Hand-over after the visit to the toy retailer

They want a foldable camera quadcopter drone for beginners, flown in living rooms and calm gardens and carried in a small bag. It sits at the cheap end of their range, and they plan on 200,000 a year.

What they asked for:

- Nine minutes in the air on one charge, from a single 3.7 V lithium cell, which is what they stock. The user changes the battery without tools and charges it with a USB Micro-B lead he already owns.
- No more than 140 g ready to fly. With the battery half used it must still lift at least 1.25 times its own weight, or beginners call it broken.
- Folded: within 200 x 100 x 80 mm, rotors included. Flying: no more than 320 mm wide over the rotors, so that it passes through a doorway with room to spare.
- Live video from the nose. From the handset, the camera must look anywhere from level to straight down, at 45 degrees a second. Children will also twist it by hand, and that must not break it.
- It must notice obstacles ahead, behind and on both sides.
- Rotors that hit a hand or a chair leg must give way.
- It will land badly. Allow for 10 N at the foot of the landing gear, pushing in toward the body, when it slides and catches. Allow for 30 N when somebody rams the battery home.
- It lands on grass and gravel paths, so some grit must not jam the folding.

The shelf look matters to them. The face should suggest a larger machine with several lenses and two headlights, although they will pay for only one video picture.

How it is built, from what and by whom is left to us.

# The design

**1. What the brief comes to in newtons and amperes**

I budgeted 105 g, but the pieces add up to about 120 g, so I size the drives for 120 g: 30 g a rotor in a hover. Flight loads are small. The hard cases are the 10 N at a foot and the 30 N on the battery plug.

**2. Two storeys of arms, so that long arms can fold**

The fold axes on each side are 66.5 mm apart along the body. With all four arms at one height, two folded arms would share that length, about 33 mm each including the pod. I need 73.5 mm from fold to rotor. So the front arms sit 26.5 mm higher. The rear arms fold forward first, then the front arms fold back over them, each through 113°. Front legs reach the ground from the high arms, and short feet carry the body.

The rotors are 106 mm across. That leaves about 5 mm to the headlights, so they cannot grow much. Across the blades the craft is 2 x (91.3 + 53) = 289 mm.

**3. Geared rotors, with the motor lying in the arm**

- *Direct drive* loses. I estimate 2.8 mN m a rotor in a hover, still to be tested. A 7 x 20 mm coreless motor of 19,000 rpm/V gives 0.5 mN m per ampere, so it would need 5.6 A against its rated 1.5 A. A rotor of half the diameter needs twice the ideal hover power.
- *An upright motor with a spur gear* loses too. The folded rear rotor tops out at 7.3 + 22.9 = 30.2 mm, about 1 mm under the shoulder. A 20 mm can, 3.4 mm of shaft for the pinion, two 0.9 mm walls and the 5.6 mm rotor hub make 30.8 mm, which would leave the rear pods scraping the ground.

So the motor lies along the arm. A 9-tooth PA6 pinion drives a 48-tooth acetal crown gear, 5.33 to 1. At the rotor the drive is rated 3.3 mN m, with a peak of 4.5 at the 2 A limit that the flight board holds.

The 1.5 mm stainless shaft runs in two flanged bronze bushes. Lift bears on the upper bush's flange. A push on the rotor goes through the acetal drive head into a floor in the arm, so it never reaches the bush's press fit. The crown stands 0.08 mm off its true mesh depth to absorb moulding scatter, at the price of some noise.

**4. Rotors that give way**

Each PP blade swings on a pin 6 mm from the axis and is flung straight by rotation. Steps on the PA6 hub stop it just past a right angle. Two mirrored blades serve the two directions of rotation, so that the rotor torques cancel.

**5. The fold and the 10 N landing**

The knuckle turns on an 8 mm spigot below and in a socket above. The upper trunnion is hollow and passes the motor leads. An acetal leaf clicks into one of two notches and lets go at about 50 N mm. The rotor's reaction torque is at most 4.5 N mm, so it will not fold an arm in flight. Openings under the folds let grit fall out.

The foot load runs inward, 3.6 mm to one side of the fold axis, and presses the arm onto its open stop. Its other effects:

- At the fold: 10 N x 39.5 mm = 395 N mm, or about 51 N on each of two journals 7.8 mm apart. Their share of the push itself makes that 56 N on one and 46 N on the other.
- In the arm, counting only two side walls 0.9 thick and 7.8 deep: 395 / 18.3 = 22 MPa.
- In the cover that carries the leg: a 1 mm plate alone would see well over 100 MPa. Two ribs beside the motor, 5.2 mm high near the leg, bring it to about 25 MPa there. ABS yields near 40. The ribs taper off toward the third cover screw, and how much of the bending the motor and its cradles take over on the way is a matter for drop tests. If they took none, about 140 N mm would be left 10 mm short of that screw, where the ribs stand only 1.2 mm above the plate: 140 / 2.5 = 56 MPa, over the yield. So the ribs must keep their full height as far as the screw.

**6. One real camera behind a three-window face**

The head turns on two journals in bearings split between the lower shell's hangers and the screwed-on cheeks. A 6 mm gearmotor lies on the tilt axis. The head weighs less than 8 g and its face is about 12 mm from the axis, so gravity asks for under 1 mN m against 7 rated.

With a rigid coupling, a child's hand would load the gearbox's teeth directly. Instead a drum turns the head through a squeezed O-ring. It slips at about 10 mN m, under the motor's stall of 15. The head's underside slopes, so that it stays 1.5 mm off the ground as it tilts.

The upper two lenses are acrylic dummies, and the box must say so. There is no stabilising.

**7. Four lamps, one ear**

The pod on the back holds four infrared emitters, pulsed in turn, so one domed receiver serves all four directions. An 8-pin controller chip on their board pulses them: the emitters, the receiver and the data lead take the six pins that its supply leaves. A tube round the receiver keeps stray light off it.

**8. A battery that only goes in one way**

The 700 mAh cell sits in a closed cartridge that slides in from the tail. Bevelled lower edges refuse it upside down, and a roof with two rails guides it onto a 10 A blade plug; the craft draws at most 8.6 A. A sprung tongue latches it and a lip takes the thumb's pull.

The plug's posts are 3 mm across and stand about 14 mm above the floor. The 30 N push bends each by about 230 N mm, or 68 MPa on the bare post. A gusset ahead of each brings that to about 17 MPa at the worst height.

**9. Processes for 200,000 a year**

- Shells, arms, covers, camera, pod and cartridge: ABS, injection moulded, walls about 0.9 to 1.1 mm, drafted. The lower shell needs slides for the hangers and waist ledges.
- The four arms are two mirrored mouldings, two of each; the covers differ only by the leg and its ribs.
- Gears, drive heads, leaves and clutch drum: moulded acetal or PA6. Hubs: moulded PA6 under ABS caps. Blades: moulded PP. Tail lens: moulded PC.
- Bushes: pressed and sintered bronze. Shafts: cold formed and knurled from wire.
- Panes and foam pads: die cut.

**10. Bought parts and leads**

Bought: motors, gearmotor, camera modules, video module, LEDs, receiver, controller chip, power switch, connectors, cell, O-ring and 47 thread-forming screws. The flight board lies chips down and sockets up, so the plugs go in from above; the battery's leads are soldered. Motor leads run along the arm and up through the fold. Camera and tilt leads lie in notches in the hangers. The pod's and tail lamp's leads have slack, so the top can lie beside the craft while they are plugged in.

**Assembly**

1. Build each arm: bush, spindle, drive head, motor, cover, propeller.
2. Into the open lower shell: downward camera, plug, bay roof with video module, flight board, detent leaves, arms.
3. Nose with headlights, then the camera head and its cheeks.
4. Plug in, close the top shell, drive six screws from below, slide in the battery.

Service: one screw frees a propeller, three an arm cover, six the top shell. The cartridge is welded and is replaced whole.

**Check against the brief**

| Target | Verdict |
|---|---|
| 9 minutes | To be tested. 0.7 Ah / 4.4 A = 9.5 min to an empty cell, so there is almost no reserve. Nine minutes allow 0.7 / 0.15 = 4.67 A, and hover power grows with the weight to the power 1.5, so about 5 g of guards uses the reserve up: 120 x (4.67 / 4.4)^(2/3) = 125 g |
| 140 g | To be checked with guards: 120 g by estimate without them, over my own 105 g budget. That leaves 20 g for guards and any larger cell, of which lift at 3.7 V allows only about 14, as 4 x 42 / 1.25 = 134 g |
| Lift 1.25 | To be tested. About 4 x 42 / 120 = 1.4 at 3.7 V, falling as the cell empties, as brushed motors do |
| Folded 200 x 100 x 80 | Met: length about 173, height 71.6, width about 96. The cheeks block the rear rotors' outer blades straight ahead, and folded aside these would make it 147. So each rear hub is turned across its arm by hand and both its blades are swung back a right angle, the edge of one over the other. Leaning 10° outward, they clear the hull by about 1 mm: 2 x (26.8 to the rotor's axis + 6 to the pin + 47 x sin 10° + 7 of blade) = 96 |
| 320 wide over the rotors | Met, 289 |
| 3.7 V cell, tool-free change, Micro-B | Cell and change met. Charging to be tested: the Micro-B socket stands on the cartridge's board, behind an opening in its side |
| Live video | To be tested: camera and Wi-Fi module are fitted, picture and range unproven |
| Camera level to straight down, 45°/s | Range met, 0 to 90°; speed to be tested. The handset that commands it is not in the model yet and has to be designed |
| Twisting by hand | Clutch slip to be tested. At either end of the tilt the clutch cannot help: the 1 mm thick stops on the journals take the hand's whole twist, and their strength has to be worked out for a child's grip |
| Obstacles on four sides | Four directions covered; range to be tested |
| Rotors give way | Missed for want of guards. The blades are hinged, impact to be tested, but the model has only seats for guards. Bare blades can cut a child's fingers or hurt an eye, so clip-on guards must come with every craft, within the 15 mm a side that the 320 mm leaves. Their shape, their grip on the seats, their clearance to the headlights and how they come off for folding have to be worked out. Their weight costs flight time and lift, so both sums must be redone before release, and the cell may have to grow |
| 10 N at a foot | To be tested. The arm holds, at 22 MPa; the leg's cover is unproven where its ribs taper, and needs them at full height there |
| 30 N on the battery | To be tested. The plug's posts hold, at about 17 MPa; the thin wall in the cartridge that backs the socket's board is not proven |
| Grit | To be tested; the gear drives have no seals |
| Several-lens face, two headlights | Met |
| Cheap | Not costed. Parts, moulds and assembly have to be priced, and the retailer asked what he will pay |

design.py (build123d, millimetres) builds the pieces and their assembly, and ends with product, the parts list, where each made piece names the folder of its shop programs. Its other words: bodies: what moves as one, the first standing still; joins: how the copies of a body hold; joints: a tree, each at 0 in the pose drawn; stops: copies that meet at the end of a range; couples: gears, screws, belts and cables; followers: pushed along until they touch; cables: drawn only; order: each copy with the way it comes from, and how far; show: about six seconds of the product at work; bends: pressed aside as the other moves; limbs: a latch, tab or flap that bends as part of its piece; yearly: how many are made in a year; spec: the ratings, loads, sizes and flows of such a product; drives: what moves each axis; tools: tool points with their payload; balances: it walks, flies, swims or balances. Part 1 of 3:

FILE: design.py
"""Folding camera quadcopter: four geared rotors on folding arms, a tilting nose camera and an infrared pod."""

import math
from functools import cache

from build123d import *


# ---- Mouldings and screws
WALL, SHELL, ARM_WALL, DRAFT = 0.95, 1.0, 0.9, 1.0
FLANK = 1.1  # the body's long upright walls and its crest, which lead the melt
SEAM = 0.05  # gap where two covers meet without bearing
SMALL, LARGE = 1.4, 1.7  # thread-forming screws
PILOT = {SMALL: 1.1, LARGE: 1.35}
CLEAR = {SMALL: 1.6, LARGE: 1.9}
HEAD_ROOM = {SMALL: 2.9, LARGE: 3.4}
BOSS = {SMALL: 3.0, LARGE: 3.6}

# ---- Axes
FRONT_PIVOT, REAR_PIVOT = (24, -30.5), (24.5, 36)
FRONT_BASE, REAR_BASE = 33.8, 7.3  # height of the arms' undersides
FRONT_SWEEP, REAR_SWEEP = -27.3, 22  # open arms, from the cross axis
REACH, OFFSET = 73.5, 3.6  # from pivot to rotor, along and across the arm
FOLD = 113
TILT_Y, TILT_Z, TILT = -64.5, 19.3, 90
BLADE_PIN, BLADE_SWING = 6, (-95, 92.5)

# ---- Body
NOSE_Y, BRIDGE_Y, SEAM_Y, TONGUE_Y, TAIL_Y = -75.8, -68, -62.3, -57.2, 52.6
BRIDGE_BLEND = 1.5  # from the bridge into the headlights
SHOULDER_Z, WAIST_Z, OUTRIGGER_Z = 44.5, 36.4, 18  # the three levels at which the shells meet
SHOULDER_END, WAIST_END = -18, 16.5
# y, height of the middle, its half width, then (x, z) of ridge, groove and flank
BACK = [(-64, 50.0, 10, 23.3, 55.6, 26.7, 52.1, 29.6, 47.3), (-52, 50.8, 9.5, 21, 56.6, 25, 54.1, 30, 47.6),
        (-41, 51.8, 9, 19, 56.2, 24.6, 52.9, 30.3, 47.2), (-30, 52.7, 8.5, 17, 55, 24.2, 51, 30.2, 46.4),
        (-22, 53.1, 8, 15.6, 53.9, 21.3, 50.6, 25.1, 46.4), (-14, 53, 8, 14.7, 52.9, 17.4, 50.6, 19.5, 46.5),
        (-8, 52.5, 8, 14.5, 52.2, 16.8, 50, 18.5, 46), (2, 51.2, 8, 14.3, 50.9, 16.6, 48.7, 18.3, 45),
        (16, 48.4, 8, 14, 48.1, 16.3, 46, 17.9, 42.5), (30, 45.2, 7.5, 13.5, 44.9, 15.9, 42.9, 17.4, 39),
        (44, 41.5, 7, 12.8, 41.2, 15, 39.2, 16.3, 35), (54, 38, 7, 11.8, 37.7, 13.7, 35.8, 14.7, 32)]
# y, height of the arch over the camera, its half width, then (x, z) of the lobe's two lower corners and of the flank
CHIN = [(-64, 41.6, 8, 17, 37.9, 25.9, 35.9, 29.5, 42.3), (-54, 41, 9, 19, 34, 26, 33.5, 29.9, 38.5),
        (-45, 40.5, 9, 19.5, 31.6, 26, 31.4, 30.1, 35.3), (-30, 36, 7, 16, 31.3, 26.3, 31.2, 30.2, 35.3),
        (-22, 33.5, 6, 13, 31.7, 21.3, 31.6, 25.1, 35.3), (-14, 33, 6, 12, 32.1, 15.9, 32, 19.6, 35.3),
        (-8, 33, 6, 10, 32.1, 13.6, 32, 18.6, 35.3), (2, 33, 6, 10, 32.1, 13.2, 32, 18.4, 35.3), (18, 33, 6, 10, 32.1, 13.2, 32, 17.9, 35.3)]
# y, then (x, z) from the top's middle round one headlight to the underside's middle
NOSE = [(NOSE_Y, 9, 49.3, 25.5, 53.1, 28.4, 46.8, 28.7, 44.4, 25.6, 37.4, 17, 39.2, 10.5, 40.6, 6, 42.1),
        (-69, 9.7, 49.8, 24.3, 54.6, 29.2, 47.1, 29.3, 43.3, 25.8, 36.6, 17, 38.4, 10.5, 40.3, 6, 41.9),
        (SEAM_Y, 9.9, 50.1, 23, 55.8, 29.7, 47.4, 29.6, 41.8, 26, 35.5, 17, 37.2, 10.5, 40, 6, 41.5),
        (-56, 9.7, 50.5, 21.8, 56.5, 30, 47.5, 29.9, 40, 26.2, 34, 17, 35.8, 10.5, 39.6, 6, 41.2)]
TAIL_BEVEL = [(44.3, 41.5), (52.2, 30)]  # (y, z)
OUTRIGGER = [(18.3, 20.6), (30.7, 29), (30.7, 38), (15.2, TAIL_Y)]
OUTRIGGER_TOP, OUTRIGGER_FALL = (18, 23, 35.2), (0.74, 0.2)  # a point of its roof, and the roof's fall along x and y
POCKET, POCKET_Z = [(16.4, 25), (24.6, 30), (23.4, 41.2), (19.8, 44.8), (15.4, 43.2)], 25
HULL_FRONT, HULL_HALF, HULL_Z, HULL_DRAFT = -45, 15, 5.8, 2  # its deep walls take twice the draft
PAN, PAN_Z = (13.2, -33, 1), 2.6  # belly pan: half width, from y, to y
FRONT_FOOT, REAR_FOOT = (11.2, -27.5), (17.6, 32)
REST = (8.3, 11.4, 17, 20)  # ledge beside the folded rear arm: from y, to y, from z, to z
DISH, DISH_LEAN = (23.8, -52.2, 54.55), 33  # ringed dish on each shoulder
BUTTON_Y, BUTTON_D, BUTTON_STEM, BUTTON_ROOT, SLIT = -8.6, 8.8, 4.4, -1, 0.6
BUTTON_RING, BUTTON_RELIEF = (5.6, 0.6), 0.15  # the open ring and bar that the finger finds: diameter and width; their height
BUTTON_GAP, BUTTON_SWING = 0.25, 3.4  # over the switch, and the degrees that press it home
LAMP_AT = (21.2, 45.2)
LAMP = [(-10.7, 4.45, 1.6), (-10.7, -4.45, 1.6), (4.1, -7.45, 1.8), (7.4, 0, 1.8), (4.1, 7.45, 1.8)]  # a headlight's mouth, about its LED
GUIDE_Y = -73.4  # where a light guide's flange bears
TAIL_LENS = (7, 48.4, 26)  # half width, front edge, height of its LED
SHELL_SCREWS = [(21.5, -47, SHOULDER_Z), (16.6, 22.8, OUTRIGGER_Z), (16.4, 47, OUTRIGGER_Z)]
STEP_PAD = [(18.9, -15.2), (19.2, -18), (21.6, -20.6), (25, -19), (22, -14)]  # thickens the top shell at the notch behind each front fold
SCREW_SEAT, SPIGOT_H = 1.8, 0.6  # from the shells' meeting face down to those screws' heads, and to the bosses' seats
VENT_ROWS, BAY_WINDOW = [(-18.6, 21), (-14.7, 21), (-10.8, 10.6), (-6.9, 9.4), (-3, 21)], (10.2, 3)  # slots in the belly: y, length; under the battery, where a thumb works its latch: half width, from y
TAIL_WINDOW, RUNNER_W = (42.3, 48.6), 4  # two more windows, behind the bar that the latch catches on: from y, to y; the runner between them holds the barb up as the pack slides
DRAINS = (17.5, 39.3, 3.6, 6.4)  # grit drops out of the rear folds here: x, y, width, length
GRILLE, GRILLE_W, GRILLE_END = (-8.1, -2.7, 2.7, 8.1), 4.2, (-34.5, 37)  # air inlets behind the camera: x, width, and the (y, z) that they reach
ARCH_WINDOW = (-13, 13, -56.2, -46.8, 1.5)  # and one above it

# ---- Fold: a knuckle on a spigot, a hollow trunnion, an acetal detent leaf and two stop ribs
KNUCKLE_BORE, PIVOT_D, PIVOT_BORE, PIVOT_H, PIVOT_PLAY = 8.2, 6, 3.4, 1.8, 0.2
PIVOT_DRAIN = 4.4  # lets grit out under each hollow spigot
LEAF_AT, LEAF_R, LEAF_HALF, LEAF_T, LEAF_H = 226, 5.9, 7.8, 0.8, 6.3
NOTCH, PRELOAD, NOSE_R = 0.35, 0.3, 0.7  # half the preload goes in play; the leaf gives 15 N a mm and lets go at 0.05 N m

# ---- Arm: origin on the rotor axis at the underside, x outward
ARM_HALF, ARM_H, ARM_BEND, ROOT_Z, ROOT_H = 5.7, 12.7, 17, 2.8, 10.6
RAMP, RAMP_SKEW = (-52, -46.5), -25
POD_R, POD_H, LOBE_H, LOBE_R, LOBE_X = 10, 15.8, 8.2, 7.8, 5.2
EAR, EAR_D, EAR_H, EAR_TOP = (-10.1, 7), 4.7, 3, 9.2  # the ears are wide enough for a wall round the screws' heads
VENTS, VENT_Y, VENT_W = [(-12.7, 3.2), (-18.1, 4), (-24, 4)], 2.2, 1.6  # (x, length)
BUMP_D, BUMP_H, HOOK = 6.5, 3, (-4.2, -6.3)
LEG_TOP, LEG_TIP = (5.2, 4.8, 5.6), (5.3, 2.6, 3.3)  # x, half length, half width
COVER_END, TIE_X, COVER_SEAT = -37.5, -34, 9.8  # the cover's end, its third screw, and the ribs that it bears on
ROOT_WALL = {-1: (2.6, 2.3), 1: (2.2, 1.35)}  # the arm's sides at the knuckle and at its bend; the open stop bears on the thicker
BRACE_H = 5.2  # the ribs that carry a leg

# ---- Rotor drive: 720 coreless motor, pinion, crown gear, shaft in two bushes
MOTOR_D, MOTOR_L, MOTOR_FACE, MOTOR_Z, MOTOR_SHAFT = 7, 20, -9.4, 5.6, 1
VOLTS, MOTOR_LIMIT = 3.7, 2  # the flight board holds each motor to so many amperes
CRADLES, PAD = (-15.2, -27), (7, 2.6, 1.5)  # the foam pad is squeezed by 27%
MODULE, PINION_TEETH, CROWN_TEETH, SHIFT, BACKLASH = 0.3, 9, 48, 0.25, 0.08
MESH_GAP = 0.08  # the crown stands so far off its true depth, for the cover's play and the mouldings' scatter
PINION_X, PINION_W, PINION_R, PINION_ROOT = -8.7, 2.4, 1.68, 1.05
BUSH_D, BUSH_L, BUSH_FLANGE, BUSH_LIP, UPPER_BUSH_Z = 4, 1.3, 5, 0.4, 10.2  # the flange stops on the flat round its seat's lead-in
# Lift draws the gear up against the upper bush's flange. The drive head rests on a floor over that bush, so that no push on the rotor reaches its press fit
WELL_Z, WELL_HOLE = 12.6, 2  # the floor of the pod's well, and the shaft's way through it
FLOAT_UP, FLOAT_DOWN = 0.01, 0.04  # the head is pressed down onto a shim as thick as both
CROWN_FACE, CROWN_HUB = (7.1, 8.1), (3.5, 4.8, UPPER_BUSH_Z - BUSH_LIP - FLOAT_UP)  # radii of the teeth; the hub's diameter, from z, to z
CROWN_WINDOWS, SPOKES, SPOKE_W = (2.3, 6.6), 5, 1.3  # from radius, to radius
SHAFT_D, SHAFT_Z, SHAFT_L, SHAFT_LEAD = 1.5, -0.6, 17.4, 0.2
SHAFT_END_D, SHAFT_STEP_Z = 1.3, 13.6  # the end is drawn down, so that its knurl, 1.4 over the crests, passes the bush untouched
BUSH_PRESS, FLUTES, FLUTE = 0.06, 20, (0.5, 0.08)  # over the narrow lands, which bite into the seat like a knurl; a flute's radius and depth
PRESS, LIGHT_PRESS = 0.05, 0.015  # interference of the cradles, and of the shafts before knurling

# ---- Rotor
HUB_HALF, HUB_W, NECK_D, NECK_Z = 9.4, 7, 4.3, WELL_Z + FLOAT_DOWN
HUB_Z, SLOT_Z, CAP_Z, HUB_TOP, HUB_SEAT = 17.3, 18.8, 21.3, 22.9, 21.6
SPIGOT_D, SPIGOT_FLATS = 3.6, 2.9  # of the drive head, which turns the hub
ROOT_T, ROOT_R, HUB_STEP = 2.3, 3.1, (2.3, 1.7)  # the steps on the hub's sides stop the blades: half their length, their height
PIN_D, PIN_Z, PIN_SEAT, PIN_RING = 2.8, 18.5, 17.6, (4.9, 16.7)  # the cap's two hollow pins stand in the hub and are screwed from below; the ring round each screw's head: diameter, z
# from the pin outward: x, (y, z) of the leading edge, (y, z) of the trailing edge, camber
BLADE = [(2.4, 2.9, 0.1, -2.9, -0.1, 0.1), (4.6, 4.3, 0.3, -4.1, -0.7, 0.2), (9.5, 6.8, 0.9, -6.2, -2.6, 0.7), (13, 7.1, 1, -6.7, -3.2, 0.9),
         (24, 7.1, 0.5, -4.7, -2.9, 0.8), (36, 7, -0.7, -2.2, -2.9, 0.6), (47, 6.9, -2.1, 0.1, -3.4, 0.4)]
BLADE_T, BLADE_NOSE, BLADE_EDGE, TIP_R = 0.78, 0.2, 0.25, 1.2  # its thickness; the lands at the nose and at the trailing edge
BLADE_TAPERS = (0.9, 1.6)  # nose and trailing edge thin out over no more than this, so that the melt fills them

# ---- Camera
HEAD = [(12.1, 36.5), (15.7, 32), (14.6, 20.5), (13.6, 6.4), (9.8, 2.6)]  # (x, z) where its halves meet
FACE = [(11.7, 36.3), (15.3, 31.8), (12.3, 20.5), (11.6, 6.7), (8.6, 3)]
PROW, PROW_SLOPE = (-77.3, 36.3), (0.17, 0.075)  # the face's foremost point (y, z), and its fall along x and z
HEAD_BACK, HEAD_FLOOR = -55.6, -71.4
JAW = (-71.2, 2.85, 0.57)  # the underside rises from this (y, z) at this slope, so that the tilting head stays 1.5 off the ground
UPPER_WINDOW = [(0.65, 35.2, 0.5), (11.1, 35.2, 0.7), (14, 31.6, 0.7), (11.3, 21.7, 0.5), (0.65, 24, 0.5)]
LOWER_WINDOW = [(0, 22.7, 1), (-10.9, 20.3, 0.5), (-10.3, 8, 0.6), (10.3, 8, 0.6), (10.9, 20.3, 0.5)]
UPPER_LEDGE, LOWER_LEDGE, PANE_T = -73.4, -72.7, 0.3
UPPER_LENS, LOWER_LENS_Z, LENS_D = (7.4, 29.1), 15, 7.4
MODULE_W, MODULE_H, BARREL_D, BARREL_L, MODULE_Y = 8, 2.8, 6.2, 2, -70.2  # bought camera modules
HEAD_SCREWS, HEAD_VENTS = (31.5, 8), [(-8.2, 21, 2.8), (0, 16, 6), (8.2, 21, 2.8)]  # heights; (x, length, width)
TRUNNION_D, TRUNNION_X, JOURNAL_D, JOURNAL_X = 16, 18.3, 9, 21  # the stop on each journal's end runs 0.2 clear of the cheek's wall
CHEEK_R, CHEEK_X, CHEEK_BACK, CHEEK_BEVEL = 9, (18.5, 28.3), -57.5, 3.2
CHEEK_SCREW, HANGER_T, HANGER_NECK = (23.9, 25.3), 1.2, (15.4, 21.6)
TILT_MOTOR_D, TILT_MOTOR_X, TILT_MOTOR_L, TILT_CRADLE = 6, 6, 21, (22.4, 24.8)
TILT_KEY, TILT_SHAFT = (23, 2.4), (2, 0.5)  # the flat on the motor's end cap, from x and off the axis; the shaft's diameter, and its flat off the axis
# The clutch: a drum on that shaft turns the head through an O-ring. It slips at 10 mN m, above the gear motor's rated 7 and below its stall of 15
DRUM_D, DRUM_FLANGE, DRUM_X, CLUTCH_SEAT = 4, 5.2, (3.4, 4.4, 5.9), (4.15, 5.85)
RING_CORD, RING_SQUEEZE, RING_X = 1, 0.15, 5.1
HANGER_NOTCH, HANGER_RIB = (22.6, 24.8, 13.6), (1.8, 8.9)  # the leads are laid into it from below: from x, to x, up to z; the rib's thickness and depth at its root
LEAD_WINDOW = (20.9, 25.9, -54.8, -50.8, 1)  # in the chin, behind each cheek; it passes the camera's and the tilt motor's plugs

# ---- Sensor pod: y, half width, half height
SENSOR = [(-51.4, 11.7, 6.1), (-27.5, 13, 7.6), (-18.2, 10.8, 5.6)]
SENSOR_Z, DOME_Y, DOME_D, DOME_TOP = 62.6, -35, 5, 71.6
DOME_FLANGE, DOME_FLANGE_H, DOME_PLAY = 5.8, 1, 0.2  # the receiver has a T-1 3/4 lamp's case
NECK, SEAT_Z = (6.6, -43.5, -22), 51  # half width, from y, to y
SENSOR_SCREWS, SENSOR_LEAD, NECK_SLOTS = (-40, -29.3), -25.3, [(8.4, 3.6), (8.4, 5.6)]  # y; one slot passes the lead's plug, the other air
SHROUD_D = 7.7  # the tube that keeps the emitters' stray light off the receiver
EMITTERS = (8.5, -46.6, -23.2)  # where the side, front and rear LEDs' flanges stand

# ---- Boards and battery
BOARD_T = 0.8
FLIGHT_AT, FLIGHT_SIZE, FLIGHT_HOLES = (0, -20.5, 38), (30, 45), (12, 19)
BRACKET_X, BRACKET_H = 13.45, 4.9  # the board's front bosses hang on the hull's sides, over windows in its floor
# The flight board lies chips down and sockets up. Places on it are about its middle, as seen from the chips' side: x, y, turn
MOTOR_SOCKETS = {"front left": (10.5, -11, 90), "front right": (-10.5, -11, 90), "rear left": (10.5, 11, 90), "rear right": (-10.5, 11, 90)}
SMALL_SOCKETS = {"left lamp": (6, -19.5, 0), "right lamp": (-6, -19.5, 0), "tail lamp": (-5, 19.5, 0), "tilt": (12.2, 0, 90)}
VIDEO_SOCKET, POD_SOCKET = (-11.5, 0, 90), (0, -4.8, 0)
SUPPLY_PADS, AERIAL_PAD, BAROMETER = (2.5, 6.5), (5, 20.6), (0, 11.6)
FOAM_SIZE, FOAM_T, FOAM_POST, BAROMETER_H, FOAM_PRESS = (4, 4), 4, 3, 1, 0.45  # the barometer's lid sinks so far into the foam
SENSOR_PADS, CELL_PADS, LED_LEGS = (4.7, 9.7), (4, 4.4), 2.5
PULSE_CHIP, PULSE_CHIP_AT = (3, 3, 0.9), (-5.5, -6)  # its size, and its place from the receiver
SWITCH_H, SWITCH_TRAVEL = 2.5, 0.25
SENSOR_BOARD_Z = SENSOR_Z - 0.25 - BOARD_T
VIDEO_AT, VIDEO_SIZE, VIDEO_HOLES = (0, 27, 26.3), (25, 16), (9.5, 3)  # it stands over the battery, for balance
VIDEO_PLUGS, FLEX_SOCKET = (8.5, -4.5, 2.5), (0, -5.8, 1.2)  # x, y, height
FLOW_Y = -26.5
PACK_HALF, PACK_Y, PACK_Z, PACK_H, LID_T = 13.3, -2.4, HULL_Z + SHELL, 14.9, 0.95
PACK_KEY, PACK_PLAY = 1.8, 0.2  # its lower edges are bevelled, and so are the bay's, which therefore refuses it upside down
CELL, CELL_PAD_T = (23, 37, 10), 2  # taped on a foam pad, with 0.5 free all round and 1 above it to swell
CELL_AT, BULKHEAD, CHARGE_LAMP = (0, 32.5, PACK_Z + WALL + CELL_PAD_T), (12.5, 13.45), (-8.4, -0.8)
LATCH_HALF, LATCH_T, LATCH_Y, LATCH_SWING = 6, 1.3, (33.4, 50.6), 5  # from its tip to its root at the end wall; it frees at 5 N
BARB_Y, BARB_H, LATCH_PLAY = (33.8, 36.2, 38), 0.8, 0.2
GRIP_HALF, GRIP_Y, GRIP_Z = 7, 51.2, 3  # the lip that the thumb pulls on; it is also the pack's stop on the way in
CHARGER_AT, CHARGER_SIZE, CHARGER_HOLES = (0, 5.6, 16.6), (23.6, 13.6), [(-8.8, -3.8), (-8.8, 3.8)]
POWER_HALF, POWER_H, POWER_PITCH, PLUG_SCREW = 4, 2.8, 4, (7.4, -6.4)
USB_SIZE, USB_MOUTH = (7.5, 5, 2.5), 0.25  # the Micro-B socket's width, depth and height; how far its mouth lies inside the pack's side
# The bay's roof: two rails over the pack's edges, screwed down with the plug and clamped at the rear between pillars and the top shell
ROOF_RAIL, ROOF_END, ROOF_BARS, ROOF_EAR = (10.8, 13.6), 49.4, (14, 30, 41), (17.1, 39, 42.4)  # from x, to x; y; y; an ear's reach, from y, to y


# ---------------------------------------------------------------- Sketching aids
def spot(u, v, w, along="z"):
    """A point of a sketch that lies across that axis at w: (x, y) across z, (x, z) across y, (y, z) across x."""
    return Vector(*{"z": (u, v, w), "y": (u, w, v), "x": (w, u, v)}[along])


def polar(r, angle, about=(0, 0)):
    return about[0] + r * math.cos(math.radians(angle)), about[1] + r * math.sin(math.radians(angle))


def lean(height, draft=DRAFT):
    return abs(height) * math.tan(math.radians(draft))


def rect(u0, u1, v0, v1, r=0):
    return [(u0, v0, r), (u1, v0, r), (u1, v1, r), (u0, v1, r)]


def flipped(corners):
    return [(-c[0], *c[1:]) for c in reversed(corners)]


def both(corners):
    """A half outline and its mirror image."""
    return [*corners, *flipped(corners)]


def round_off(corners, r):
    return [(c[0], c[1], r) for c in corners]


def inset(corners, by, blend=False):
    """Corners (u, v, radius) moved inward: by one amount, or by one for each edge that starts at a corner."""
    by = by if isinstance(by, (list, tuple)) else [by] * len(corners)
    points = [Vector(c[0], c[1]) for c in corners]
    ways = [(b - a).normalized() for a, b in zip(points, points[1:] + points[:1])]
    hand = math.copysign(1, sum(a.cross(b).Z for a, b in zip(points, points[1:] + points[:1])))
    out = []
    for k, (c, p) in enumerate(zip(corners, points)):
        a, b = ways[k - 1], ways[k]
        turn, side = a.cross(b).Z * hand, Vector(-a.Y, a.X) * hand
        slide = (by[k - 1] * a.dot(b) - by[k]) / turn if abs(turn) > 0.3 else -by[k] * turn / (1 + a.dot(b))
        q = p + side * (by[k - 1] if abs(turn) > 0.3 else (by[k - 1] + by[k]) / 2) + a * slide
        r = c[2] if len(c) > 2 else 0
        loss = turn / (1 + a.dot(b)) if blend else math.copysign(1, turn)
        out.append((q.X, q.Y, r and max(r - loss * min(by[k - 1], by[k]), 0.2)))
    return out


def outline(corners, w, along="z", blend=False):
    """A closed wire through corners (u, v, radius). With blend, the third number is how far a smooth blend reaches along each edge."""
    points, ends = [spot(c[0], c[1], w, along) for c in corners], []
    for k, (c, p) in enumerate(zip(corners, points)):
        a, b, r = points[k - 1] - p, points[(k + 1) % len(points)] - p, c[2] if len(c) > 2 else 0
        half = math.radians(a.get_angle(b)) / 2
        back, on = (min(r, 0.45 * a.length), min(r, 0.45 * b.length)) if blend else (r / math.tan(half),) * 2
        start, end = p + a.normalized() * back, p + b.normalized() * on
        if not r:
            ends.append((p, p, None))
        elif blend:
            ends.append((start, end, Edge.make_bezier(start, p, end)))
        else:
            ends.append((start, end, Edge.make_three_point_arc(start, p + (a.normalized() + b.normalized()).normalized() * (r / math.sin(half) - r), end)))
    edges = []
    for (_, end, arc), (start, _, _) in zip(ends, ends[1:] + ends[:1]):
        edges += [arc] * bool(arc) + ([Edge.make_line(end, start)] if (start - end).length > 1e-5 else [])
    return Wire(edges)


def stack(levels, along="z"):
    """A solid ruled through (w, corners)."""
    return Solid.make_loft([outline(corners, w, along) for w, corners in levels], ruled=True)


def prism(corners, w0, w1, draft=0, along="z"):
    """The outline stands at w0 and leans in by the draft on its way to w1."""
    if not draft:
        return Solid.extrude(Face(outline(corners, w0, along)), spot(0, 0, w1 - w0, along))
    return stack([(w0, corners), (w1, inset(corners, lean(w1 - w0, draft)))], along)


def slab(x0, x1, y0, y1, z0, z1):
    return Solid.make_box(abs(x1 - x0), abs(y1 - y0), abs(z1 - z0), Plane((min(x0, x1), min(y0, y1), min(z0, z1))))


def turned(profile, at=(0, 0), along="z", w=0):
    """A profile of (radius, height, corner radius) revolved about that axis."""
    solid = Solid.revolve(Face(outline(profile, 0, "y")), 360, Axis.Z)
    return solid.moved(Plane(spot(*at, w, along), z_dir=spot(0, 0, 1, along)).location)


def post(at, d, root, tip, draft=0.5, along="z"):
    """A boss or a hole, d across at its tip and wider by the draft toward its root."""
    return turned([(0, root), (d / 2 + lean(tip - root, draft), root), (d / 2, tip), (0, tip)], at, along)


def pair(shape):
    return [shape, shape.mirror(Plane.YZ)]


def one(shape):
    return max(shape.solids(), key=lambda s: s.volume)


def between(rows, at):
    """The row at that place, on curves through the given rows that never overshoot them."""
    rates = [[(v - u) / (b[0] - a[0]) for u, v in zip(a, b)] for a, b in zip(rows, rows[1:])]
    slopes = [rates[0], *([2 * p * q / (p + q) if p * q > 0 else 0 for p, q in zip(a, b)] for a, b in zip(rates, rates[1:])), rates[-1]]
    k = min(max(sum(r[0] <= at for r in rows) - 1, 0), len(rows) - 2)
    h = rows[k + 1][0] - rows[k][0]
    t = (at - rows[k][0]) / h
    return [(1 + 2 * t) * (1 - t) ** 2 * a + t * (1 - t) ** 2 * h * p + t * t * (3 - 2 * t) * b + t * t * (t - 1) * h * q for a, b, p, q in zip(rows[k], rows[k + 1], slopes[k], slopes[k + 1])]


def steps(start, end, count):
    return [start + (end - start) * k / count for k in range(count + 1)]


def skin(section, start, end, count, wall=0, flank=SHELL):
    """A smooth body along y through section(y); with a wall, the room inside it."""
    wires = []
    for y in steps(start, end, count):
        corners = section(y)
        if wall:
            rates = [Vector(b[0] - a[0], b[1] - a[1]) for a, b in zip(section(y - 0.5), section(y + 0.5))]
            ways = [Vector(b[0] - a[0], b[1] - a[1]).normalized() for a, b in zip(corners, corners[1:] + corners[:1])]
            slopes = [way.cross(a + b).Z / 2 for way, a, b in zip(ways, rates, rates[1:] + rates[:1])]
            square = [1 if abs(way.Y) > 0.99 else max(0, min(1, 2.4 - 20 * abs(slope))) * (abs(way.X) > 0.99) for way, slope in zip(ways, slopes)]  # flanks, and what is level
            corners = inset(corners, [wall * (1 + share * (flank / SHELL - 1)) * math.hypot(1, slope) for share, slope in zip(square, slopes)], blend=True)
        wires.append(outline(corners, y, "y", blend=True))
    return Solid.make_loft(wires)


def above(point, fall):
    """All that lies above a sloping plane, to be cut away."""
    return Solid.make_box(400, 400, 100).moved(Plane(point, z_dir=(*fall, 1)).location * Location((-200, -200, 0)))


# ---------------------------------------------------------------- Outer forms; with a wall, the rooms inside them
def back_section(y, groove):
    _, top, flat, x1, z1, x2, z2, x3, z3 = between(BACK, y)
    ridge = between([(-66, 4), (-58, 3.4), (-48, 1.2), (-35, 0.7), (54, 0.6)], y)[1]
    line = [(x2, z2, 0.9)]
    if groove:
        depth = between([(-66, 0.02), (-54, 0.02), (-48, 0.22), (54, 0.22)], y)[1]
        up, down = Vector(x1 - x2, z1 - z2).normalized() * 0.45, Vector(x3 - x2, z3 - z2).normalized() * 0.55
        line = [(x2 + up.X, z2 + up.Y), (x2 - depth * 0.2, z2 - depth * 1.2), (x2 + down.X, z2 + down.Y)]
    return both([(flat, top, 5), (x1, z1, ridge), *line, (x3, z3, 2), (x3 + lean(z3 - 12), 12)])


@cache
def back_form(wall=0):
    """The top shell's body with its two outriggers, from the nose to the bevelled tail."""
    (y0, z0), (y1, z1) = TAIL_BEVEL
    tail = [(y0 - 10, z0 + 10 * (z0 - z1) / (y1 - y0)), (y1, z1), (y1 + (TAIL_Y - y1) * (z1 - 5) / (z1 - OUTRIGGER_Z), 5), (70, 5), (70, 60)]
    body = skin(lambda y: back_section(y, not wall), BACK[0][0] - bool(wall), BACK[-1][0], 36, wall, FLANK)
    return one(body + pair(one(outrigger_form(wall) - pocket_form(wall))) - prism(inset(tail, -wall * FLANK / SHELL), -40, 40, along="x"))


def outrigger_form(wall=0):
    (x, y, z), ((x0, y0), a, b, c) = OUTRIGGER_TOP, OUTRIGGER
    run = 6 / (a[0] - x0)
    plan = inset([(x0 - 6, y0 - run * (a[1] - y0)), (*a, 3.5), (*b, 6), (x0 - 6, c[1] + 2.2)], [wall, wall * FLANK / SHELL, wall, -wall])
    return one(prism(inset(plan, -lean(4)), OUTRIGGER_Z - 4, 44, DRAFT) - above((x, y, z - wall * math.hypot(1, *OUTRIGGER_FALL)), OUTRIGGER_FALL))


def pocket_form(wall=0):
    """The ribbed recess in an outrigger's roof."""
    return stack([(POCKET_Z - wall, inset(POCKET, [0.9 - wall, 1.2 - wall, 0.8 - wall, 0.8 - wall, -wall])), (37, inset(POCKET, [-0.3 - wall, -2.2 - wall, -1.2 - wall, -0.6 - wall, -wall]))])


def chin_section(y):
    _, arch, flat, x1, z1, x2, z2, x3, z3 = between(CHIN, y)
    return both([(flat, arch, 3), (x1, z1, 3), (x2, z2, 2.5), (x3, z3, 1), (x3 + lean(50 - z3, 0.7), 50)])


@cache
def chin_form(wall=0):
    """The lower shell under the shoulders, running out along the waist."""
    return skin(chin_section, CHIN[0][0] - bool(wall), WAIST_END + 0.8 + wall, 24, wall, FLANK)


@cache
def hull_form(wall=0):
    """The tub round the battery bay, with the outriggers' lower jaws and the belly pan."""
    (start, a, b, c), side = OUTRIGGER, wall * FLANK / SHELL
    plan = inset(both([(HULL_HALF, HULL_FRONT, 3), (HULL_HALF, 13, 1), (start[0], 15.8, 1.6), (*start, 1.2), (*a, 3.5), (*b, 6), c]), [side] + [wall] * 5 + [wall * 0.95] + [wall] * 5 + [side] * 2)
    bevel = [1.2, 1.2, 1.2, 1.9, 1.9, 1.9, 0.05, 1.9, 1.9, 1.9, 1.2, 1.2, 1.2, 1.2]
    knee = HULL_Z + 2.4 + wall * 0.4
    drafts = [HULL_DRAFT] + [DRAFT] * 11 + [HULL_DRAFT] * 2
    low, high = (inset(plan, [math.copysign(lean(depth, draft), depth) for draft in drafts]) for depth in (OUTRIGGER_Z - knee, OUTRIGGER_Z - 48 - wall))
    tub = stack([(HULL_Z + wall, inset(low, [b * (1 - wall / 4) for b in bevel])), (knee, low), (48 + wall, high)])
    tub -= slab(-40, 40, WAIST_END + 2 - wall, 60, OUTRIGGER_Z + 2 + wall, 60)
    half, y0, y1 = PAN
    pan = inset(rect(-half, half, y0, y1, 3), wall)
    return one(tub + stack([(PAN_Z + wall, inset(pan, 0.5)), (HULL_Z + wall + 0.3, pan)]))


def parting(lift=0):
    """All that lies under the stepped face in which the shells meet."""
    return prism([(-80, SHOULDER_Z + lift), (SHOULDER_END - 0.4 + lift, SHOULDER_Z + lift), (SHOULDER_END + lift, WAIST_Z + lift), (WAIST_END - 0.6 + lift, WAIST_Z + lift),
                  (WAIST_END + lift, OUTRIGGER_Z + lift), (80, OUTRIGGER_Z + lift), (80, -40), (-80, -40)], -80, 80, along="x")


def nose_section(y):
    row = between(NOSE, y)[1:]
    hump, belly = between([(NOSE_Y, 1.4, 1.4), (SEAM_Y, 4, 2.5), (-50, 4, 2.5)], y)[1:]
    return both([(x, z, r) for x, z, r in zip(row[::2], row[1::2], (5, hump, 2, 1, belly, 2, 1.5, 2))])


def seam_form(shift=0):
    """All that lies ahead of the seam behind the fascia."""
    tongue = both([(12, TONGUE_Y + shift, 14), (24, SEAM_Y + shift, 14), (60, SEAM_Y + shift), (60, -120)])
    return one(prism(tongue, 46, 90) + slab(-60, 60, -120, SEAM_Y + shift, 10, 46))


@cache
def nose_form(wall=0):
    """Both headlights and the bridge between them."""
    x, top, low = LAMP_AT[0] + LAMP[0][0], LAMP_AT[1] + LAMP[0][1], LAMP_AT[1] + LAMP[1][1]
    mouth = lambda x, up: inset(both([(x + 4.2, 62), (x + 4, top + up + 3.4), (x, top + up - 0.6, 2), (x, low - up + 0.6, 2), (x + 4, low - up - 3.4), (x + 4.2, 28)]), -wall)
    notch = stack([(NOSE_Y - 0.2, mouth(x, 0)), (BRIDGE_Y + wall, mouth(x - 1.9, 1.6))], "y")
    notch = notch.fillet(BRIDGE_BLEND + wall, notch.faces().sort_by(Axis.Y)[-1].edges())
    brow = stack([(BRIDGE_Y - 0.5 + wall * 1.2, rect(-8.3 - wall, 8.3 + wall, 47.2, 60)), (BRIDGE_Y + 2.6 + wall * 1.2, rect(-8 - wall, 8 + wall, 50.8, 60))], "y")
    return one(skin(nose_section, NOSE_Y if not wall else GUIDE_Y, NOSE[-1][0] + wall, 6, wall) - notch - brow)


def pivot_at():
    """The fold's axis, in the arm's frame."""
    return -REACH, OFFSET


def arm_plan(wall=0):
    """The arm from the knuckle's round end to the pod, with its bend and its flare."""
    pivot, half = pivot_at(), ARM_HALF
    knee = pivot[0] + OFFSET / math.tan(math.radians(ARM_BEND))
    shift = half * math.tan(math.radians(ARM_BEND / 2))
    end = polar(half, 180 - ARM_BEND, pivot)
    return inset([(*polar(half, 90 - ARM_BEND, end), half), (*polar(half, 270 - ARM_BEND, end), half), (knee - shift, -half, 20), (-11.5, -half, 9),
                  (-4.5, -8.5), (-4.5, 8.5), (-11.5, half, 9), (knee + shift, half, 12)], wall)


@cache
def arm_form(wall=0):
    below = -1 - wall
    plan = arm_plan(wall)
    edge = ROOT_H - 0.4 - wall
    beam = stack([(below, inset(plan, -lean(ROOT_Z - below))), (edge, inset(plan, lean(edge - ROOT_Z))), (ROOT_H - wall, inset(plan, 0.55))])
    half = ARM_HALF - 0.7 - wall * 0.6
    crown = [(-58.6 + 2 * wall, -half), (-11.5, -half, 9), (-4.5, -half - 2.8), (-4.5, half + 2.8), (-11.5, half, 9), (-50.2 + 2 * wall, half)]
    levels = ((ROOT_H - 0.3, 0, -1), (ROOT_H + 0.9, 0.4, 2), (ROOT_H + 1.6, 1.1, 4.5), (ARM_H, 2.2, 7))
    crown = stack([(z - wall, inset(crown, [side] * 5 + [ramp])) for z, side, ramp in levels])
    top = POD_R - lean(POD_H) - wall
    pod = turned([(0, below), (POD_R - wall + lean(below), below), (top, POD_H - wall, 3 - wall), (0, POD_H - wall)])
    slope = (POD_R - 0.1 - LOBE_R) / LOBE_X
    apex = LOBE_X + LOBE_R / slope
    side = (apex - 2.2) * slope / math.sqrt(1 - slope ** 2)
    lobe = prism(inset([(2.2, -side), (apex, 0, LOBE_R), (2.2, side)], wall - lean(below)), below, LOBE_H - wall, DRAFT)
    notch = prism(inset(rect(LOBE_X + LOBE_R - 1.2, 16, -2.3, 2.3), -wall), 4.4 - wall, LOBE_H + 1, -DRAFT)
    return one(beam + crown + pod + (lobe - notch))


def arm_step(lift=0):
    """All that lies under the arm's stepped rim."""
    step = prism([(-140, ROOT_Z + lift), (RAMP[0], ROOT_Z + lift), (RAMP[1], lift), (70, lift), (70, -30), (-140, -30)], -80, 80, along="y")
    return step.rotate(Axis((RAMP[0], 0, 0), (0, 0, 1)), RAMP_SKEW)


def leg_form(wall=0):
    wires = [Wire.make_ellipse(b - wall, a - wall, Plane((x, 0, z), x_dir=(0, 1, 0))) for (x, a, b), z in ((LEG_TOP, 1.5 if wall else 0.3), (LEG_TIP, wall - FRONT_BASE))]
    return Solid.make_loft(wires, ruled=True)


def blade_line(x):
    """The mean line of the blade at x: its leading edge, the point that pulls it into its camber, its trailing edge."""
    _, y0, z0, y1, z1, camber = between(BLADE, x)
    return Vector(x, y0, z0), Vector(x, y0 + (y1 - y0) * 0.4, z0 + (z1 - z0) * 0.4 + 2 * camber), Vector(x, y1, z1)


def blade_form():
    """A thin cambered aerofoil, with a round nose and a trailing edge that runs out."""
    wires, (nose, tail) = [], BLADE_TAPERS
    for x in steps(BLADE[0][0], BLADE[-1][0], 18):
        mean = Edge.make_bezier(*blade_line(x))
        chord = mean.length
        rows = ((0, BLADE_NOSE), (nose / 10, 0.75 * BLADE_T), (nose, BLADE_T), (chord / 2, BLADE_T), (chord - tail, BLADE_T), (chord, BLADE_EDGE))
        top, under = ([mean @ (along / chord) + Vector(0, 0, side * thick / 2) for along, thick in rows] for side in (1, -1))
        faces = [edge for p in (top, under) for edge in (Edge.make_bezier(*p[:3]), Edge.make_spline(p[2:5]), Edge.make_line(*p[4:]))]
        wires.append(Wire([*faces, Edge.make_line(top[0], under[0]), Edge.make_line(top[-1], under[-1])]))
    return Solid.make_loft(wires)


def prow_form(back=0):
    """All that lies ahead of the camera's face."""
    (y, z), (across, down) = PROW, PROW_SLOPE
    return stack([(h, [(0, front := y + back + (z - h) * down), (30, front + 30 * across), (30, -100), (-30, -100), (-30, front + 30 * across)]) for h in (-5, 45)])


def head_form(wall=0):
    """The camera head's front half, without the trunnions."""
    body = stack([(TILT_Y, inset(both(round_off(HEAD, 1.5)), wall)), (-78, inset(both(round_off(FACE, 1.2)), wall + 0.1))], "y")
    y, z, slope = JAW
    lift = wall * math.hypot(1, slope)
    return one(body - prow_form(wall) - prism([(y + 8, z + lift - 8 * slope), (y - 10, z + lift + 10 * slope), (y - 10, -10), (y + 8, -10)], -20, 20, along="x"))


def head_back_form(wall=0):
    rim = both(round_off(HEAD, 1.5))
    rows = ((TILT_Y, 0, 0), (TILT_Y + 4, 0.7, 0.15), (TILT_Y + 6.6, 2, 0.5), (HEAD_BACK - wall, 4 - wall, 1.3 - wall * 0.4))
    return stack([(y, inset([(x * (1 - side / 15), TILT_Z + (z - TILT_Z) * (1 - drop / 17), r) for x, z, r in rim], wall * (1 + drop / 9))) for y, drop, side in rows], "y")


def cheek_form(wall=0):
    x0, x1 = CHEEK_X
    back, r = CHEEK_BACK + wall, CHEEK_R - wall

    def side(r):
        flare = lean(back - TILT_Y + r)
        return Wire([Edge.make_three_point_arc((0, TILT_Y, TILT_Z + r), (0, TILT_Y - r, TILT_Z), (0, TILT_Y, TILT_Z - r)), Edge.make_line((0, TILT_Y, TILT_Z - r), (0, back, TILT_Z - r - flare / 2)),
                     Edge.make_line((0, back, TILT_Z - r - flare / 2), (0, back, TILT_Z + r + flare / 2)), Edge.make_line((0, back, TILT_Z + r + flare / 2), (0, TILT_Y, TILT_Z + r))])

    knee = x1 - CHEEK_BEVEL - wall * 0.4
    body = Solid.make_loft([side(radius).moved(Location((x, 0, 0))) for x, radius in ((x0 - 1, r), (knee, r), (knee + 5, r - 4.6))], ruled=True)
    return one(body & prism(rect(x0 + wall * 1.15, x1 - wall * 1.1, -10, 50), CHEEK_BACK + 2, -80, 0.6, "y"))


def sensor_section(half, high):
    return rect(-half, half, SENSOR_Z - high, SENSOR_Z + high, high)


def sensor_form(wall=0):
    (y0, *front), (y1, *widest), (y2, *rear) = SENSOR
    rows = ((y0 - 0.5 - wall, front), (y1, widest), (y2 + 0.5, [v - 0.1 for v in rear]))
    ends = [(y0 - 3 * wall + lean(10, 0.7), SENSOR_Z - 10), (y0 - 3 * wall, SENSOR_Z), (y0 - 3 * wall + lean(10, 0.7), SENSOR_Z + 10),
            (y2 - wall - lean(10), SENSOR_Z + 10), (y2 - wall, SENSOR_Z), (y2 - wall - lean(10), SENSOR_Z - 10)]
    return one(stack([(y, sensor_section(half - wall, high - wall)) for y, (half, high) in rows], "y") & prism(ends, -20, 20, along="x"))


def neck_form(wall=0):
    half, y0, y1 = NECK
    return prism(inset(rect(-half, half, y0, y1, 1.6), wall * 1.15), SENSOR_Z - 3, SEAT_Z + wall, DRAFT)


# ---------------------------------------------------------------- Places
def arm_place(pivot, base, sweep, hand):
    """The frame of an arm that turns about that pivot; hand is -1 for the mirrored moulding."""
    return Location((*pivot, base), (0, 0, sweep)) * Location((REACH, -hand * OFFSET, 0))


# name: pivot, height, direction, hand, and the rotor's angle to its arm
ARMS = {"front right": (FRONT_PIVOT, FRONT_BASE, FRONT_SWEEP, 1, 89.5), "front left": ((-FRONT_PIVOT[0], FRONT_PIVOT[1]), FRONT_BASE, 180 - FRONT_SWEEP, -1, 95),
        "rear right": (REAR_PIVOT, REAR_BASE, REAR_SWEEP, -1, 97), "rear left": ((-REAR_PIVOT[0], REAR_PIVOT[1]), REAR_BASE, 180 - REAR_SWEEP, 1, 90)}


def root_place(pivot, base, sweep, hand):
    """The frame of a fold: on its axis under the knuckle, x along the open arm's root."""
    return Location((*pivot, base + ROOT_Z), (0, 0, sweep - hand * ARM_BEND))


def at_folds(shapes, which=("front right", "rear right")):
    """Shapes drawn for a fold that closes toward +y, set at the folds on both sides of the body."""
    return [s for name in which for shape in shapes for s in pair((shape if ARMS[name][3] > 0 else shape.mirror(Plane.XZ)).moved(root_place(*ARMS[name][:4])))]


def sides(at):
    return [(at[0], at[1]), (-at[0], at[1])]


def pilot(at, screw, mouth, end, along="z"):
    """The hole for a thread-forming screw, with its lead-in."""
    way, r, taper = math.copysign(1, end - mouth), PILOT[screw] / 2, lean(end - mouth, 0.3)
    return turned([(0, mouth - way), (r + 0.2, mouth - way), (r + 0.2, mouth), (r + taper, mouth + way * 0.3), (r - taper, end), (0, end)], at, along)


def counterbore(at, screw, outside, seat, through, along="z"):
    r = HEAD_ROOM[screw] / 2
    return turned([(0, outside), (r + lean(seat - outside, 0.5), outside), (r, seat), (CLEAR[screw] / 2, seat), (CLEAR[screw] / 2, through), (0, through)], at, along)


def flight_holes():
    return [(FLIGHT_AT[0] + sx * FLIGHT_HOLES[0], FLIGHT_AT[1] + sy * FLIGHT_HOLES[1]) for sy in (-1, 1) for sx in (1, -1)]


def video_holes():
    return sides((VIDEO_HOLES[0], VIDEO_AT[1] + VIDEO_HOLES[1]))


def charger_holes():
    return [(CHARGER_AT[0] + x, CHARGER_AT[1] + y) for x, y in CHARGER_HOLES]


# ---------------------------------------------------------------- Body
ROOT_DEPTH = ROOT_H - ROOT_Z
FLIGHT_TOP = FLIGHT_AT[2] + BOARD_T
PACK_TOP = PACK_Z + PACK_H
POWER_Z = CHARGER_AT[2] + BOARD_T
ROOF_Z = PACK_TOP + PACK_PLAY
FOAM_Z = FLIGHT_AT[2] - BAROMETER_H + FOAM_PRESS - FOAM_T
ROOF_SEAT = POWER_Z + 2  # where the screws that hold roof and plug bear


def dishes(wall=0):
    steps_down = [(0, 3), (5.6, 3), (3.5, -0.3), (2.9, -0.3), (2.65, -0.65), (2, -0.65), (1.75, -1), (1.1, -1), (0.85, -1.35), (0, -1.35)]
    profile = [(0, 0.5), (5.2 + wall, 0.5), (0.6 + wall, -1.35 - wall), (0, -1.35 - wall)] if wall else steps_down
    return pair(turned(profile).moved(Location(DISH, (0, DISH_LEAN, 0))))


def button_relief():
    (d, wide), (front, middle, rear) = BUTTON_RING, (between(BACK, BUTTON_Y + y)[1] for y in (-2, 0, 2))
    with BuildPart() as relief:
        with BuildSketch(Plane((0, BUTTON_Y, middle - 0.4), x_dir=(1, 0, 0), z_dir=(0, front - rear, 4))):
            Circle(d / 2)
            Circle(d / 2 - wide, mode=Mode.SUBTRACT)
            with Locations((0, -d / 2)):
                Rectangle(4 * wide, d / 2, mode=Mode.SUBTRACT)
                SlotOverall(d / 2, wide, rotation=90)
        extrude(amount=0.4 + BUTTON_RELIEF)
    return relief.part

def seat_form(wall=0):
    """The flat on which the sensor pod's neck stands."""
    half, y0, y1 = NECK
    return prism(inset(rect(-half, half, y0, y1, 1.6), -wall + 0.05), SEAT_Z - wall, 60, -2)


def neck_slots():
    return [prism(rect(-wide / 2, wide / 2, y - long / 2, y + long / 2, 0.8), SEAT_Z - 2, SEAT_Z + 2) for y, (wide, long) in zip((SENSOR_LEAD, sum(SENSOR_SCREWS) / 2), NECK_SLOTS)]


@cache
def back_room(wall):
    return one(back_form(wall) - dishes(wall) - seat_form(wall))


def outrigger_webs():
    """Join the rear sockets and the last screws' bosses to the outriggers' walls."""
    (x, y), (u, v, _) = REAR_PIVOT, SHELL_SCREWS[-1]
    corner = prism([(x + 3.3, y - 1.8), (x + 8, y - 1.8), (x + 8, y + 6), (x + 3, y + 8), (x + 0.4, y + 3.9), (x + 2.8, y + 2.6)], 34, REAR_BASE + ROOT_H + 0.1, 0.6)
    web = prism(rect(0, 4, -1.8, 1.8), 40, OUTRIGGER_Z - 1, 0.6).moved(Location((u, v, 0), (0, 0, 47)))
    (a, b, _), (c, d) = SHELL_SCREWS[1], OUTRIGGER[0]
    fillers = [prism([(a, b - 1), (c - 1, d - 1), (c + 1.5, d + 0.5), (a + 1.2, b + 0.6)], 58, OUTRIGGER_Z - 1, 0.6), prism(rect(u - 1.6, u + 1.8, v - 4, v), 44, POCKET_Z - SHELL + 0.1, 0.6)]
    return [s for shape in (corner, web, *fillers) for s in pair(shape)]


def make_top_shell():
    socket = [post((0, 0), PIVOT_D + 2.4, 22, ROOT_DEPTH + 0.1), prism(rect(3.4, LEAF_R + 3, -0.6, 0.6), 22, ROOT_DEPTH + 0.1, 0.5).rotate(Axis.Z, LEAF_AT + 36)]  # the rib keeps the leaf in its slots
    ribs = [one(s & slab(-40, 40, -60, 60, 0, OUTRIGGER_TOP[2] - 6)) if s.center().Y > 0 else s for s in at_folds(socket)]
    bore = [post((0, 0), PIVOT_D + PIVOT_PLAY, ROOT_DEPTH - 1, ROOT_DEPTH + 14), prism(rect(0, 7, -1.3, 1.3), ROOT_DEPTH - 1, ROOT_DEPTH + 14, 0.5).rotate(Axis.Z, LEAF_AT)]
    screws = [(at, z) for x, y, z in SHELL_SCREWS for at in sides((x, y))]
    with BuildPart() as inner:
        add(ribs)
        add(at_folds(bore), mode=Mode.SUBTRACT)
        add([post(at, BOSS[LARGE], 58, z - 1, 0.6) for at, z in screws])
        add(outrigger_webs() + pair(post((FRONT_PIVOT[0] + 4.6, FRONT_PIVOT[1]), 3 * WALL, 56, SHOULDER_Z + 0.01, 0.6)))
        add(pair(prism(STEP_PAD, 58, SHOULDER_Z - 2.5, 0.6)))
        add(post((0, BUTTON_Y), 1.8, 60, FLIGHT_TOP + SWITCH_H + BUTTON_GAP))  # plunger
    with BuildPart() as shell:
        add(back_form())
        add(dishes() + [seat_form()], mode=Mode.SUBTRACT)
        add(back_room(SHELL) - inner.part.solids(), mode=Mode.SUBTRACT)
        add([parting(), seam_form(SEAM)], mode=Mode.SUBTRACT)
        add([post(at, BOSS[LARGE] - 0.4, z + 0.1, z - SPIGOT_H, 5) for at, z in screws])  # spigots that locate the lower shell and take the screws' pull
        for y in (31, 39.4):  # ribs in the outriggers' pockets
            x = between(BACK, y)[7] - 0.3
            add(pair(prism([(x, y - 1.3), (23.2, y + 2.6), (23.2, y + 4.1), (x, y + 0.2)], POCKET_Z - 0.4, POCKET_Z + 1.2, 3)))
        add(button_relief())
        add(tail_openings(), mode=Mode.SUBTRACT)
        with BuildSketch(Plane.XY.offset(SEAT_Z - 2)):  # slit round the power button's tab
            for grow, mode in ((2 * SLIT, Mode.ADD), (0, Mode.SUBTRACT)):
                with Locations((0, BUTTON_Y)):
                    Circle((BUTTON_D + grow) / 2, mode=mode)
                    Rectangle(BUTTON_STEM + grow, BUTTON_ROOT - BUTTON_Y, align=(Align.CENTER, Align.MIN), mode=mode)
        extrude(amount=6, mode=Mode.SUBTRACT)
        add([pilot(at, LARGE, z - SPIGOT_H, z + 5.4) for at, z in screws], mode=Mode.SUBTRACT)
        with Locations(*[(0, y, SEAT_Z) for y in SENSOR_SCREWS]):
            Cylinder(CLEAR[SMALL] / 2, 4, mode=Mode.SUBTRACT)
        add(neck_slots(), mode=Mode.SUBTRACT)
    return shell.part


def tail_openings(grow=0):
    """The top shell's notches for the battery and the tail lens."""
    half, y, _ = TAIL_LENS
    return [prism(rect(-PACK_HALF - 0.3 - grow, PACK_HALF + 0.3 + grow, TAIL_Y - 2, 60), OUTRIGGER_Z - 1, ROOF_Z + grow, DRAFT),
            prism(rect(-half - 0.3 - grow, half + 0.3 + grow, y - 0.3 - grow, 60), OUTRIGGER_Z, 40, DRAFT),
            prism(rect(-half - 0.1 - grow, half + 0.1 + grow, y - 2.5, y + 1), OUTRIGGER_Z + 12, tail_wall(0)[0][1] - 0.4 + grow, DRAFT)]


def scoops(wall=0):
    """The recess ahead of each front arm."""
    plan = [(30.8, -56), (27.4, -41), (34, -41), (34, -56)]
    return pair(prism(inset(plan, -1.3 * wall), 28, 52, 0.6) if wall else prism(plan, WAIST_Z + 0.9, 52, -0.6))


def sweep_form(grow=0):
    """The room that an arm's root sweeps; its two flat sides are the fold's stops."""
    r = ARM_HALF + 0.02 + grow
    corners = [(*polar(r / math.sin(math.radians(FOLD / 2)), 180 + FOLD / 2), r), (20, -r), polar(26, FOLD / 2), polar(20, FOLD, polar(r, FOLD + 90))]
    return prism(corners, -0.1 - grow, ROOT_DEPTH + 1, -0.5)


def fold_ribs(reach):
    """The pedestal, the two stop ribs and the two clips of the detent leaf."""
    stop = lambda length: prism(rect(3.2, length, -ARM_HALF - 1.35, -ARM_HALF + 0.3), -6, ROOT_DEPTH + 1, 0.5)
    end, lip, back = LEAF_R + LEAF_T + 1.25, LEAF_HALF - 1, LEAF_HALF + 1.25
    webbed = [(1.2, back), (1.2, LEAF_HALF), (LEAF_R - 1.25, LEAF_HALF), (LEAF_R - 1.25, lip), (end, lip), (end, back)]
    clips = [prism(plan, -6, ROOT_DEPTH + 1, 0.5).rotate(Axis.Z, LEAF_AT) for plan in (webbed, rect(3, end, -lip, -back))]
    return [post((0, 0), KNUCKLE_BORE + 1, -6, -0.1), stop(14), stop(reach).mirror(Plane.XZ).rotate(Axis.Z, FOLD), *clips]


def hanger_back(shift=0):
    """All that lies ahead of the hangers' drafted backs."""
    y = CHEEK_BACK + HANGER_T + shift
    return prism([(-100, 0), (y - lean(10, 0.6), 0), (y + lean(40, 0.6), 50), (-100, 50)], -50, 50, along="x")


def hanger():
    """The plate under the chin that carries a cheek."""
    x0, x1 = CHEEK_X
    low, high, knee, (inner, outer) = TILT_Z - CHEEK_R, TILT_Z + CHEEK_R, x1 - CHEEK_BEVEL, HANGER_NECK
    plate = [(x0, low), (knee, low), (x1, low + 3), (x1, high - 3), (knee, high), (outer, high + 0.2), (outer + 0.2, WAIST_Z + 3), (inner - 0.2, WAIST_Z + 3), (inner, high + 1), (x0, TILT_Z + 4.6)]
    return one(prism(plate, CHEEK_BACK, CHEEK_BACK + 3, along="y") & hanger_back())


def under_bracket(x0, x1, grow=0):
    """The room from the belly up to a front boss of the flight board."""
    y, half = flight_holes()[0][1], BOSS[SMALL] / 2 + 0.35 + grow
    return stack([(z, rect(x0 - lean(z - HULL_Z, 0.5), x1 - lean(z - HULL_Z, 0.5), y - half + lean(z - HULL_Z, 0.5), y + half - lean(z - HULL_Z, 0.5))) for z in (HULL_Z - 1, FLIGHT_AT[2] - BRACKET_H + grow)])


@cache
def lower_room(wall):
    return one(chin_form(wall) + hull_form(wall) - scoops(wall))
